# Busbar standoff insulator, 1,000 V

**Who needs it**
Switchboard builders need a short post that carries a live copper busbar and insulates it from the earthed mounting plate. Fitters install it by hand and replace it whole, with the board dead.

**Volume**
- 200,000 a year

**What it fits**
- The bar's underside lies 45 mm above the plate, in line with the other terminals. Posts may differ by 0.5 mm either way.
- An M10 class 8.8 screw comes up through an 11 mm hole in the plate. A second one holds the bar, which is 30 x 10 mm with an 11 mm hole.
- Each screw reaches up to 11 mm into the post and is tightened to 30 N m.
- Tightening one end must not loosen the other. The fitter has only common hand tools to hold the post.

**Limits**
- Within a 50 mm circle, seen from above
- At most 150 g, so that a box of 100 can be carried

**Loads**
- Short circuit: 105 kA peak, with bars side by side at 100 mm centres and a post every 200 mm. The post must keep hold of the bar.
- Breaking load, at the top face: at least 7 kN sideways and 10 kN in straight pull

**Electrical**
- 1,000 V AC or DC, 8 kV impulse
- At least 8 mm through air and 14 mm over the surface, with the bar and plate fitted
- The two screws stay insulated from each other

**Environment**
- Indoor switchboard, with some dust
- -10 to +105 °C at the bar, for years under load
- Insulation to flame class UL 94 V-0

**Open**
- Construction, materials, processes and suppliers

The designer's answer:

**What the bar does to the post**

The short circuit comes first. Two bars 100 mm apart at 105 kA push each other with 2 × 10⁻⁷ × 105,000² / 0.1 = 22 kN per metre, so a post every 200 mm takes 4.4 kN sideways. That force acts at the middle of the bar, 50 mm above the plate. It equals 4.4 × 50/45 = 4.9 kN at the top face. The brief's 7 kN breaking load is therefore the right order. My material strengths are assumptions, so I size for 8 kN sideways and 12 kN in pull.

The voltage is mild by comparison. With 45 mm of height, 8 mm of air and 14 mm of surface come without sheds or ribs, which would only hold dust.

**Keeping the two screws apart**

Threads moulded straight into an insulating post would be simple. But the clamping force would then hang on the compound for years at 105 °C. I prefer two separate steel inserts in a solid insulating body, one facing each way. Each is 18 mm long, which leaves 45 − 2 × 18 = 9 mm of compound between them. At 12 kV/mm that is about 100 kV in an even field. The inner ends get a 2 mm edge radius to keep the field low there.

Each insert stands 0.1 mm proud of the body. If it were flush or sunk, plate and bar would press on the compound and the joint would depend on it. The proud face lets the screws clamp metal to metal. Under a hard side load the foot's rim comes down on the plate and resists tipping, so the insert must not stand much prouder: I allow 0.02 to 0.15 mm.

**What tries to pull the insert out**

A side load levers the lower insert out over the foot. I take the foot's pressure as centred 14.5 mm from the axis, 4 mm in from the edge of the 37 mm face. Then 8 kN gives 8 × 45/14.5 = 25 kN on the insert, twice the straight pull. Bending sizes the anchor.

A hexagon of 15 mm across flats behind a 14 mm round neck offers only 195 − 154 = 41 mm² against pulling out. That means about 600 MPa on a compound that I expect to crush at 150. So the closed end gets a flange 23 mm across and 3.5 mm thick, which adds 415 − 195 = 220 mm². The pressure falls to 25,000/261 = 96 MPa. A 19 mm flange would still give about 190 MPa. The flange lies 14.5 mm under the seating face, inside the wide middle of the body.

In the steel, the threaded shank has 195 − 79 = 116 mm², so it sees 215 MPa against an assumed yield of 350. The neck has only 75 mm², but there the thread has handed over just part of the pull.

The hexagon stops turning. If all 30 N m reached it, its corners would press the compound with about 90 MPa over the 9 mm of full hexagon.

The seating ring sets the limit on torque. A 30 N m torque gives about 30/(0.2 × 0.010) = 15 kN of preload. The ring between the 14 mm neck and the 11 mm countersink has 59 mm², so it carries 255 MPa. That is the mild case. An oiled screw (0.15 instead of 0.2) pulls with 20 kN, and an 11 mm hole 0.5 mm off centre leaves 53 mm² of ring. That makes about 375 MPa, over the assumed yield, so the 14 mm neck as drawn is too narrow.

**A shape that a spanner can hold**

The fitter needs something to grip. A cross hole for a bar would cut into the insulation, so I put six spanner flats on a collar at mid height. ISO 272 offers 36, 41 and 46 mm. Size 36 would cut into the upper cone, which is 39 mm at the collar. Size 46 with similar round lands would fill the 50 mm circle. Size 41 on a 44.5 mm collar leaves flats about 17 mm wide and 10 mm high.

A plain 44.5 mm cylinder would weigh about 161 g with its inserts, over the limit. Two cones of 8 degrees a side, with the flats, bring it to 135 g. The top face is 35 mm, enough to back a 30 mm bar. The foot is 37 mm, because a wider foot lengthens the arm that resists tipping. A 1.5 mm radius eases the corner where the lower cone meets the collar.

**Compound and mould**

Glass-filled nylon, injection moulded, is the obvious rival. In a solid body this thick it would shrink towards the middle and tend to leave voids in the 9 mm barrier. Coring it out would weaken both barrier and post. I choose a V-0 grade of polyester bulk moulding compound (BMC). It cures instead of freezing, shrinks little and does not soften at 105 °C. The price is a cure of several minutes, so 200,000 a year needs a tool with many cavities; their number is still to be worked out from the grade's cure time.

The body is compression moulded over both inserts, foot up. The mould parts at the collar's lower edge, a plain circle. Everything from there to the top face sits in the lower half, flats included, so no side cores are needed. That is why each flat ends in a ledge on a full round ring 5 mm high. Collar and flats have 1 degree of draft, so the hexagon measures 41 mm at the ledge and about 40.6 at its top. A spanner still holds it.

**400,000 inserts**

Turning the inserts from bar would cut away most of a 23 mm blank. They are cold formed from C10C wire instead. The outside only widens from neck to hexagon to flange, so it has no undercut along the axis. The 8.5 mm hole is 16.5 mm deep, under two diameters, and ends at a 1.5 mm floor. That closed end also keeps compound out of the thread.

The M10 thread is tapped afterwards: 12 mm of full thread, 2.25 mm for the tap's lead and 2.25 mm of clear hole below. The inserts are then tumbled and zinc plated. Screws, washers, bar and plate belong to the switchboard, so there are no bought parts.

**Order of assembly**

1. Screw each insert tight onto a loose threaded pin. The pin's shoulder closes the mouth.
2. Push one pin into the cavity and the other into the plunger.
3. Load the weighed charge, close, vent and cure.
4. Eject, unscrew the pins and tumble off the flash.
5. Gauge height, threads and how far each insert stands proud, then test the insulation.

**Check against the brief**

- Height 45 mm: met as drawn; the spread of 0.5 mm is to be gauged on first samples.
- 50 mm circle: met, 44.5 mm.
- 150 g: met, 135 g with compound of 1.9 g/cm³.
- Screws reaching 11 mm: met, with 12 mm of full thread. A longer screw can run out of thread before it clamps, so the screw length must suit the stack.
- 30 N m: missed in the worst case, with 375 MPa on the seating ring against 350. The neck must be widened, then tested on the copper bar, which the ring may dent.
- Holding the post: met, with a 41 mm spanner, which also keeps the torque at one end off the other screw.
- Air and surface: met, 45 mm from bar to plate and about 47 mm over the surface with both end faces covered.
- 1,000 V and 8 kV impulse: the distances are ample; a type test confirms it. I enter the 8 kV as the impulse rating. A rating of 40 kV would claim too much, because 45 mm of air backs only about 32 kV.
- Screws insulated from each other: met, by 9 mm of compound.
- Temperature and V-0: set by the grade, which must also cover the -20 to +120 °C that I enter; to be tested on mouldings. Years under load at 105 °C aren't shown: the grade's temperature index and its strength hot and aged must be checked.
- Pull of 10 kN: to be tested. At 12 kN the flange and taper press with 46 MPa.
- 7 kN sideways: to be tested, and the weakest point. At 8 kN the plain bending stress at the lower flange is 40 MPa, but the flange's edge raises it. I estimate about 75 MPa there, against 80 assumed for the compound. That is too close for two guesses, and leaves nothing for heat: the stress must be worked out in detail against the chosen grade at 105 °C, and the lower cone widened, with the collar, if it falls short. The foot's edge may crush as well: 25 kN centred 4 mm in from it presses with more than 150 MPa. Crushing would shift the pressure inwards. At 7 kN, 150 MPa on the outer 155 mm² of the flat foot, 36 mm across inside its rim radius, gives 23.3 kN centred 13.5 mm from the axis, and 23.3 × 13.5 balances 7 × 45. That is less than the 25 kN I size the flange for. At 8 kN the pull grows to 28 kN and the flange presses with 28,000/261 = 107 MPa, still short of crushing. The test must show that the edge doesn't split off instead; if it does, foot and collar must both be wider before release. The model still has the 37 mm foot and the 44.5 mm collar.
- Short circuit: to be tested. The force is 0.6 of the 8 kN I size for, yet the insert's neck may already yield locally on a stiff plate and let the screw slacken. Its stress under preload and side load together has to be calculated before the neck's new size is settled. Friction under the bar holds only about 0.15 × 15 = 2.3 kN, so the bar may shift until its screw stops it, and the post on the plate likewise. Where a builder wants a factor of two on breaking, posts belong every 140 mm, counted on the brief's 7 kN.

design.py (build123d, millimetres) builds the pieces and their assembly, and ends with product, the parts list, where each made piece names the folder of its shop programs. Its other words: joins: how the copies of a body hold; order: each copy with the way it comes from, and how far; stands: false if it is held, hung or bolted down; mounted: what a wall, door or bench holds; yearly: how many are made in a year; spec: the ratings, loads, sizes and flows of such a product; tools: tool points with their payload; tolerances: datums, sizes and fits that matter, by piece.

FILE: design.py
from math import cos, radians, tan

from build123d import *


HEIGHT = 45  # over the inserts, from plate to busbar
PROUD = 0.1  # each insert over its end face, 0.02 to 0.15, so that the screws clamp metal to metal

# Body: its origin is at mid height
BODY_H = HEIGHT - 2 * PROUD
TOP_D = 35
FOOT_D = 37
TAPER = 8  # degrees a side, both cones
RIM_R = 0.6
COLLAR_D = 44.5  # at its lower edge, where the mould parts
COLLAR_H = 16
SHOULDER_DROP = 1.5
FLATS_AF = 41
FLAT_COUNT = 6
RING_H = 5  # the round part of the collar, under the flats
DRAFT = 1
LEDGE_R = 0.5
BLEND_R = 0.4
ROOT_R = 1.5  # where the lower cone meets the collar

# Insert: its origin is the middle of its seating face, and the shank points to -z
THREAD_D = 10  # ISO 965 M10 x 1.5 - 6H, for the screws of bar and plate, tightened to 30 N m
PITCH = 1.5
THREAD_DEPTH = 12  # full thread
TAP_DEPTH = THREAD_DEPTH + 1.5 * PITCH  # with the lead of a bottoming tap
CORE_D = THREAD_D - PITCH
CORE_DEPTH = TAP_DEPTH + 1.5 * PITCH
CORE_R = 0.3  # nose of the extrusion punch
MOUTH_D = 11  # 90 degree countersink
NECK_D = 14
NECK_L = 2.5
NECK_TAPER = 30  # degrees a side, from neck to shank
INSERT_L = 18  # leaves 9 of compound between the inserts
SHANK_AF = 15  # hexagon against turning
SHANK_D = SHANK_AF / cos(radians(30))
CORNER_R = 0.5
SHANK_R = 0.2  # where it meets the flange
FLANGE_D = 23  # holds the 25 kN with which 8 kN sideways levers the lower insert out
FLANGE_T = 3.5
FLANGE_R = 0.8
END_R = 2  # eases the electric field at the closed end
SHANK_Z = -NECK_L - (SHANK_D - NECK_D) / 2 / tan(radians(NECK_TAPER))
FLANGE_Z = FLANGE_T - INSERT_L

# One insert in each end of the body
SEATS = [Location((0, 0, -HEIGHT / 2), (180, 0, 0)), Location((0, 0, HEIGHT / 2))]


def make_anchor():
    """The outside of an insert, which is also its room in the body."""
    with BuildPart() as anchor:
        # Round neck and hexagon shank
        with BuildSketch(Plane.XZ):
            Polygon((0, 0), (0, FLANGE_Z), (SHANK_D / 2, FLANGE_Z), (SHANK_D / 2, SHANK_Z),
                    (NECK_D / 2, -NECK_L), (NECK_D / 2, 0), align=None)
        revolve(axis=Axis.Z)
        with BuildSketch() as hexagon:
            RegularPolygon(SHANK_AF / 2, 6, major_radius=False)
            fillet(hexagon.vertices(), CORNER_R)
        extrude(amount=FLANGE_Z, mode=Mode.INTERSECT)
        # Flange at the closed end, deep in the compound
        with BuildSketch(Plane.XY.offset(FLANGE_Z)):
            Circle(FLANGE_D / 2)
        extrude(amount=-FLANGE_T)
        end, shoulder = anchor.faces().filter_by(Plane.XY).sort_by(Axis.Z)[:2]
        fillet(shoulder.inner_wires()[0].edges(), SHANK_R)
        fillet(shoulder.outer_wire().edges(), FLANGE_R)
        fillet(end.edges(), END_R)
    return anchor.part


def make_insert():
    with BuildPart() as insert:
        add(make_anchor())
        Hole(CORE_D / 2, CORE_DEPTH)
        fillet(insert.edges(Select.LAST).sort_by(Axis.Z)[0], CORE_R)
        CounterSinkHole(THREAD_D / 2, MOUTH_D / 2, TAP_DEPTH, counter_sink_angle=90)
    return insert.part


def make_envelope():
    """The outside of the body, as the mould forms it."""
    end_z, collar_z = BODY_H / 2, COLLAR_H / 2
    ledge_z = RING_H - collar_z
    flare = (end_z - collar_z) * tan(radians(TAPER))
    lean = (COLLAR_H - SHOULDER_DROP) * tan(radians(DRAFT))
    with BuildPart() as envelope:
        # Two cones and the collar
        with BuildSketch(Plane.XZ):
            Polygon((0, -end_z), (FOOT_D / 2, -end_z), (FOOT_D / 2 + flare, -collar_z),
                    (COLLAR_D / 2, -collar_z), (COLLAR_D / 2 - lean, collar_z - SHOULDER_DROP),
                    (TOP_D / 2 + flare, collar_z), (TOP_D / 2, end_z), (0, end_z), align=None)
        revolve(axis=Axis.Z)
        levels = envelope.edges().group_by(Axis.Z)
        fillet(levels[0] + levels[-1], RIM_R)
        underside = envelope.faces().filter_by(Plane.XY).sort_by(Axis.Z)[1]
        fillet(underside.inner_wires()[0].edges(), ROOT_R)
        # Spanner flats (ISO 272, size 41), each ending in a ledge on the ring
        with BuildSketch(Plane.YZ) as notch:
            with Locations((FLATS_AF / 2, ledge_z)):
                Polygon((0, 0), (COLLAR_D - FLATS_AF, 0), (COLLAR_D - FLATS_AF, COLLAR_H),
                        (-COLLAR_H * tan(radians(DRAFT)), COLLAR_H), align=None)
            fillet(notch.vertices().group_by(Axis.Y)[0].sort_by(Axis.X)[0], LEDGE_R)
        flat = extrude(amount=COLLAR_D / 4, both=True, mode=Mode.PRIVATE)
        with PolarLocations(0, FLAT_COUNT):
            add(flat, mode=Mode.SUBTRACT)
        # Soft edges round the flats, ledges and shoulder
        edges = envelope.edges().filter_by_position(Axis.Z, ledge_z - LEDGE_R, collar_z + BLEND_R)
        fillet(edges.filter_by(GeomType.LINE, reverse=True), BLEND_R)
    return envelope.part


def make_body():
    with BuildPart() as body:
        add(make_envelope())
        with Locations(*SEATS):
            add(make_anchor(), mode=Mode.SUBTRACT)
    return body.part


if __name__ == "__main__":
    body, insert = make_body(), make_insert()
    middle = Location((0, 0, HEIGHT / 2))
    assembly = Compound(children=[
        middle * body,  # Body-1
        *[middle * seat * insert for seat in SEATS],  # Insert
    ])

product = {
    "name": "Busbar standoff insulator",
    "yearly": 200000,
    "pieces": {
        "Body": {"folder": "body", "material": "BMC", "finish": "#cf2b35 plastic"},  # a V0 grade
        "Insert": {"folder": "insert", "material": "cold-heading steel C10C", "finish": "zinc steel",
                   "threads": [{"male": False, "d": THREAD_D, "pitch": PITCH,
                                "from": [0, 0, 0], "to": [0, 0, -TAP_DEPTH]}]},
    },
    "joins": [["Body-1", "Insert-1", "overmould"], ["Body-1", "Insert-2", "overmould"]],
    "order": [{"put": ["Insert-1", "Insert-2"]},  # screwed onto the mould's pins
              {"put": ["Body-1"], "from": [0, 0, 1], "travel": HEIGHT}],  # moulded round them, not slid on
    "stands": False, "mounted": ["Insert-1"],  # bolted to the plate
    "tolerances": {"Insert": {"general": "ISO 2768-mK",  # datum: the seating face
                              "datums": [[(MOUTH_D + NECK_D) / 4, 0, 0]]},
                   "Body": {"datums": [[FOOT_D / 3, 0, -BODY_H / 2]],  # the foot; each insert goes with its end face
                            "features": [{"at": [TOP_D / 3, 0, BODY_H / 2], "place": 0.2}]}},
    "spec": {
        "size": [COLLAR_D, COLLAR_D, HEIGHT], "grams": 135, "celsius": [-20, 120],
        "volts": 1000, "hz": 50, "bil_kv": 8, "watts_lost": 0,
        "amps": 630, "ka": 50,  # assumed for the bar on it; the post itself conducts nothing
        "mates": [["Insert-1", f"M{THREAD_D}"], ["Insert-2", f"M{THREAD_D}"]],
        "swap": {"pull": [0, 0, 1], "grip": "Body-1", "live": False, "tools": True},
        "loads": [
            {"on": "Insert-2", "newtons": 12000, "way": [0, 0, 1], "at": [0, 0, HEIGHT]},
            {"on": "Insert-2", "newtons": 8000, "way": [1, 0, 0], "at": [0, 0, HEIGHT]}],
    },
}
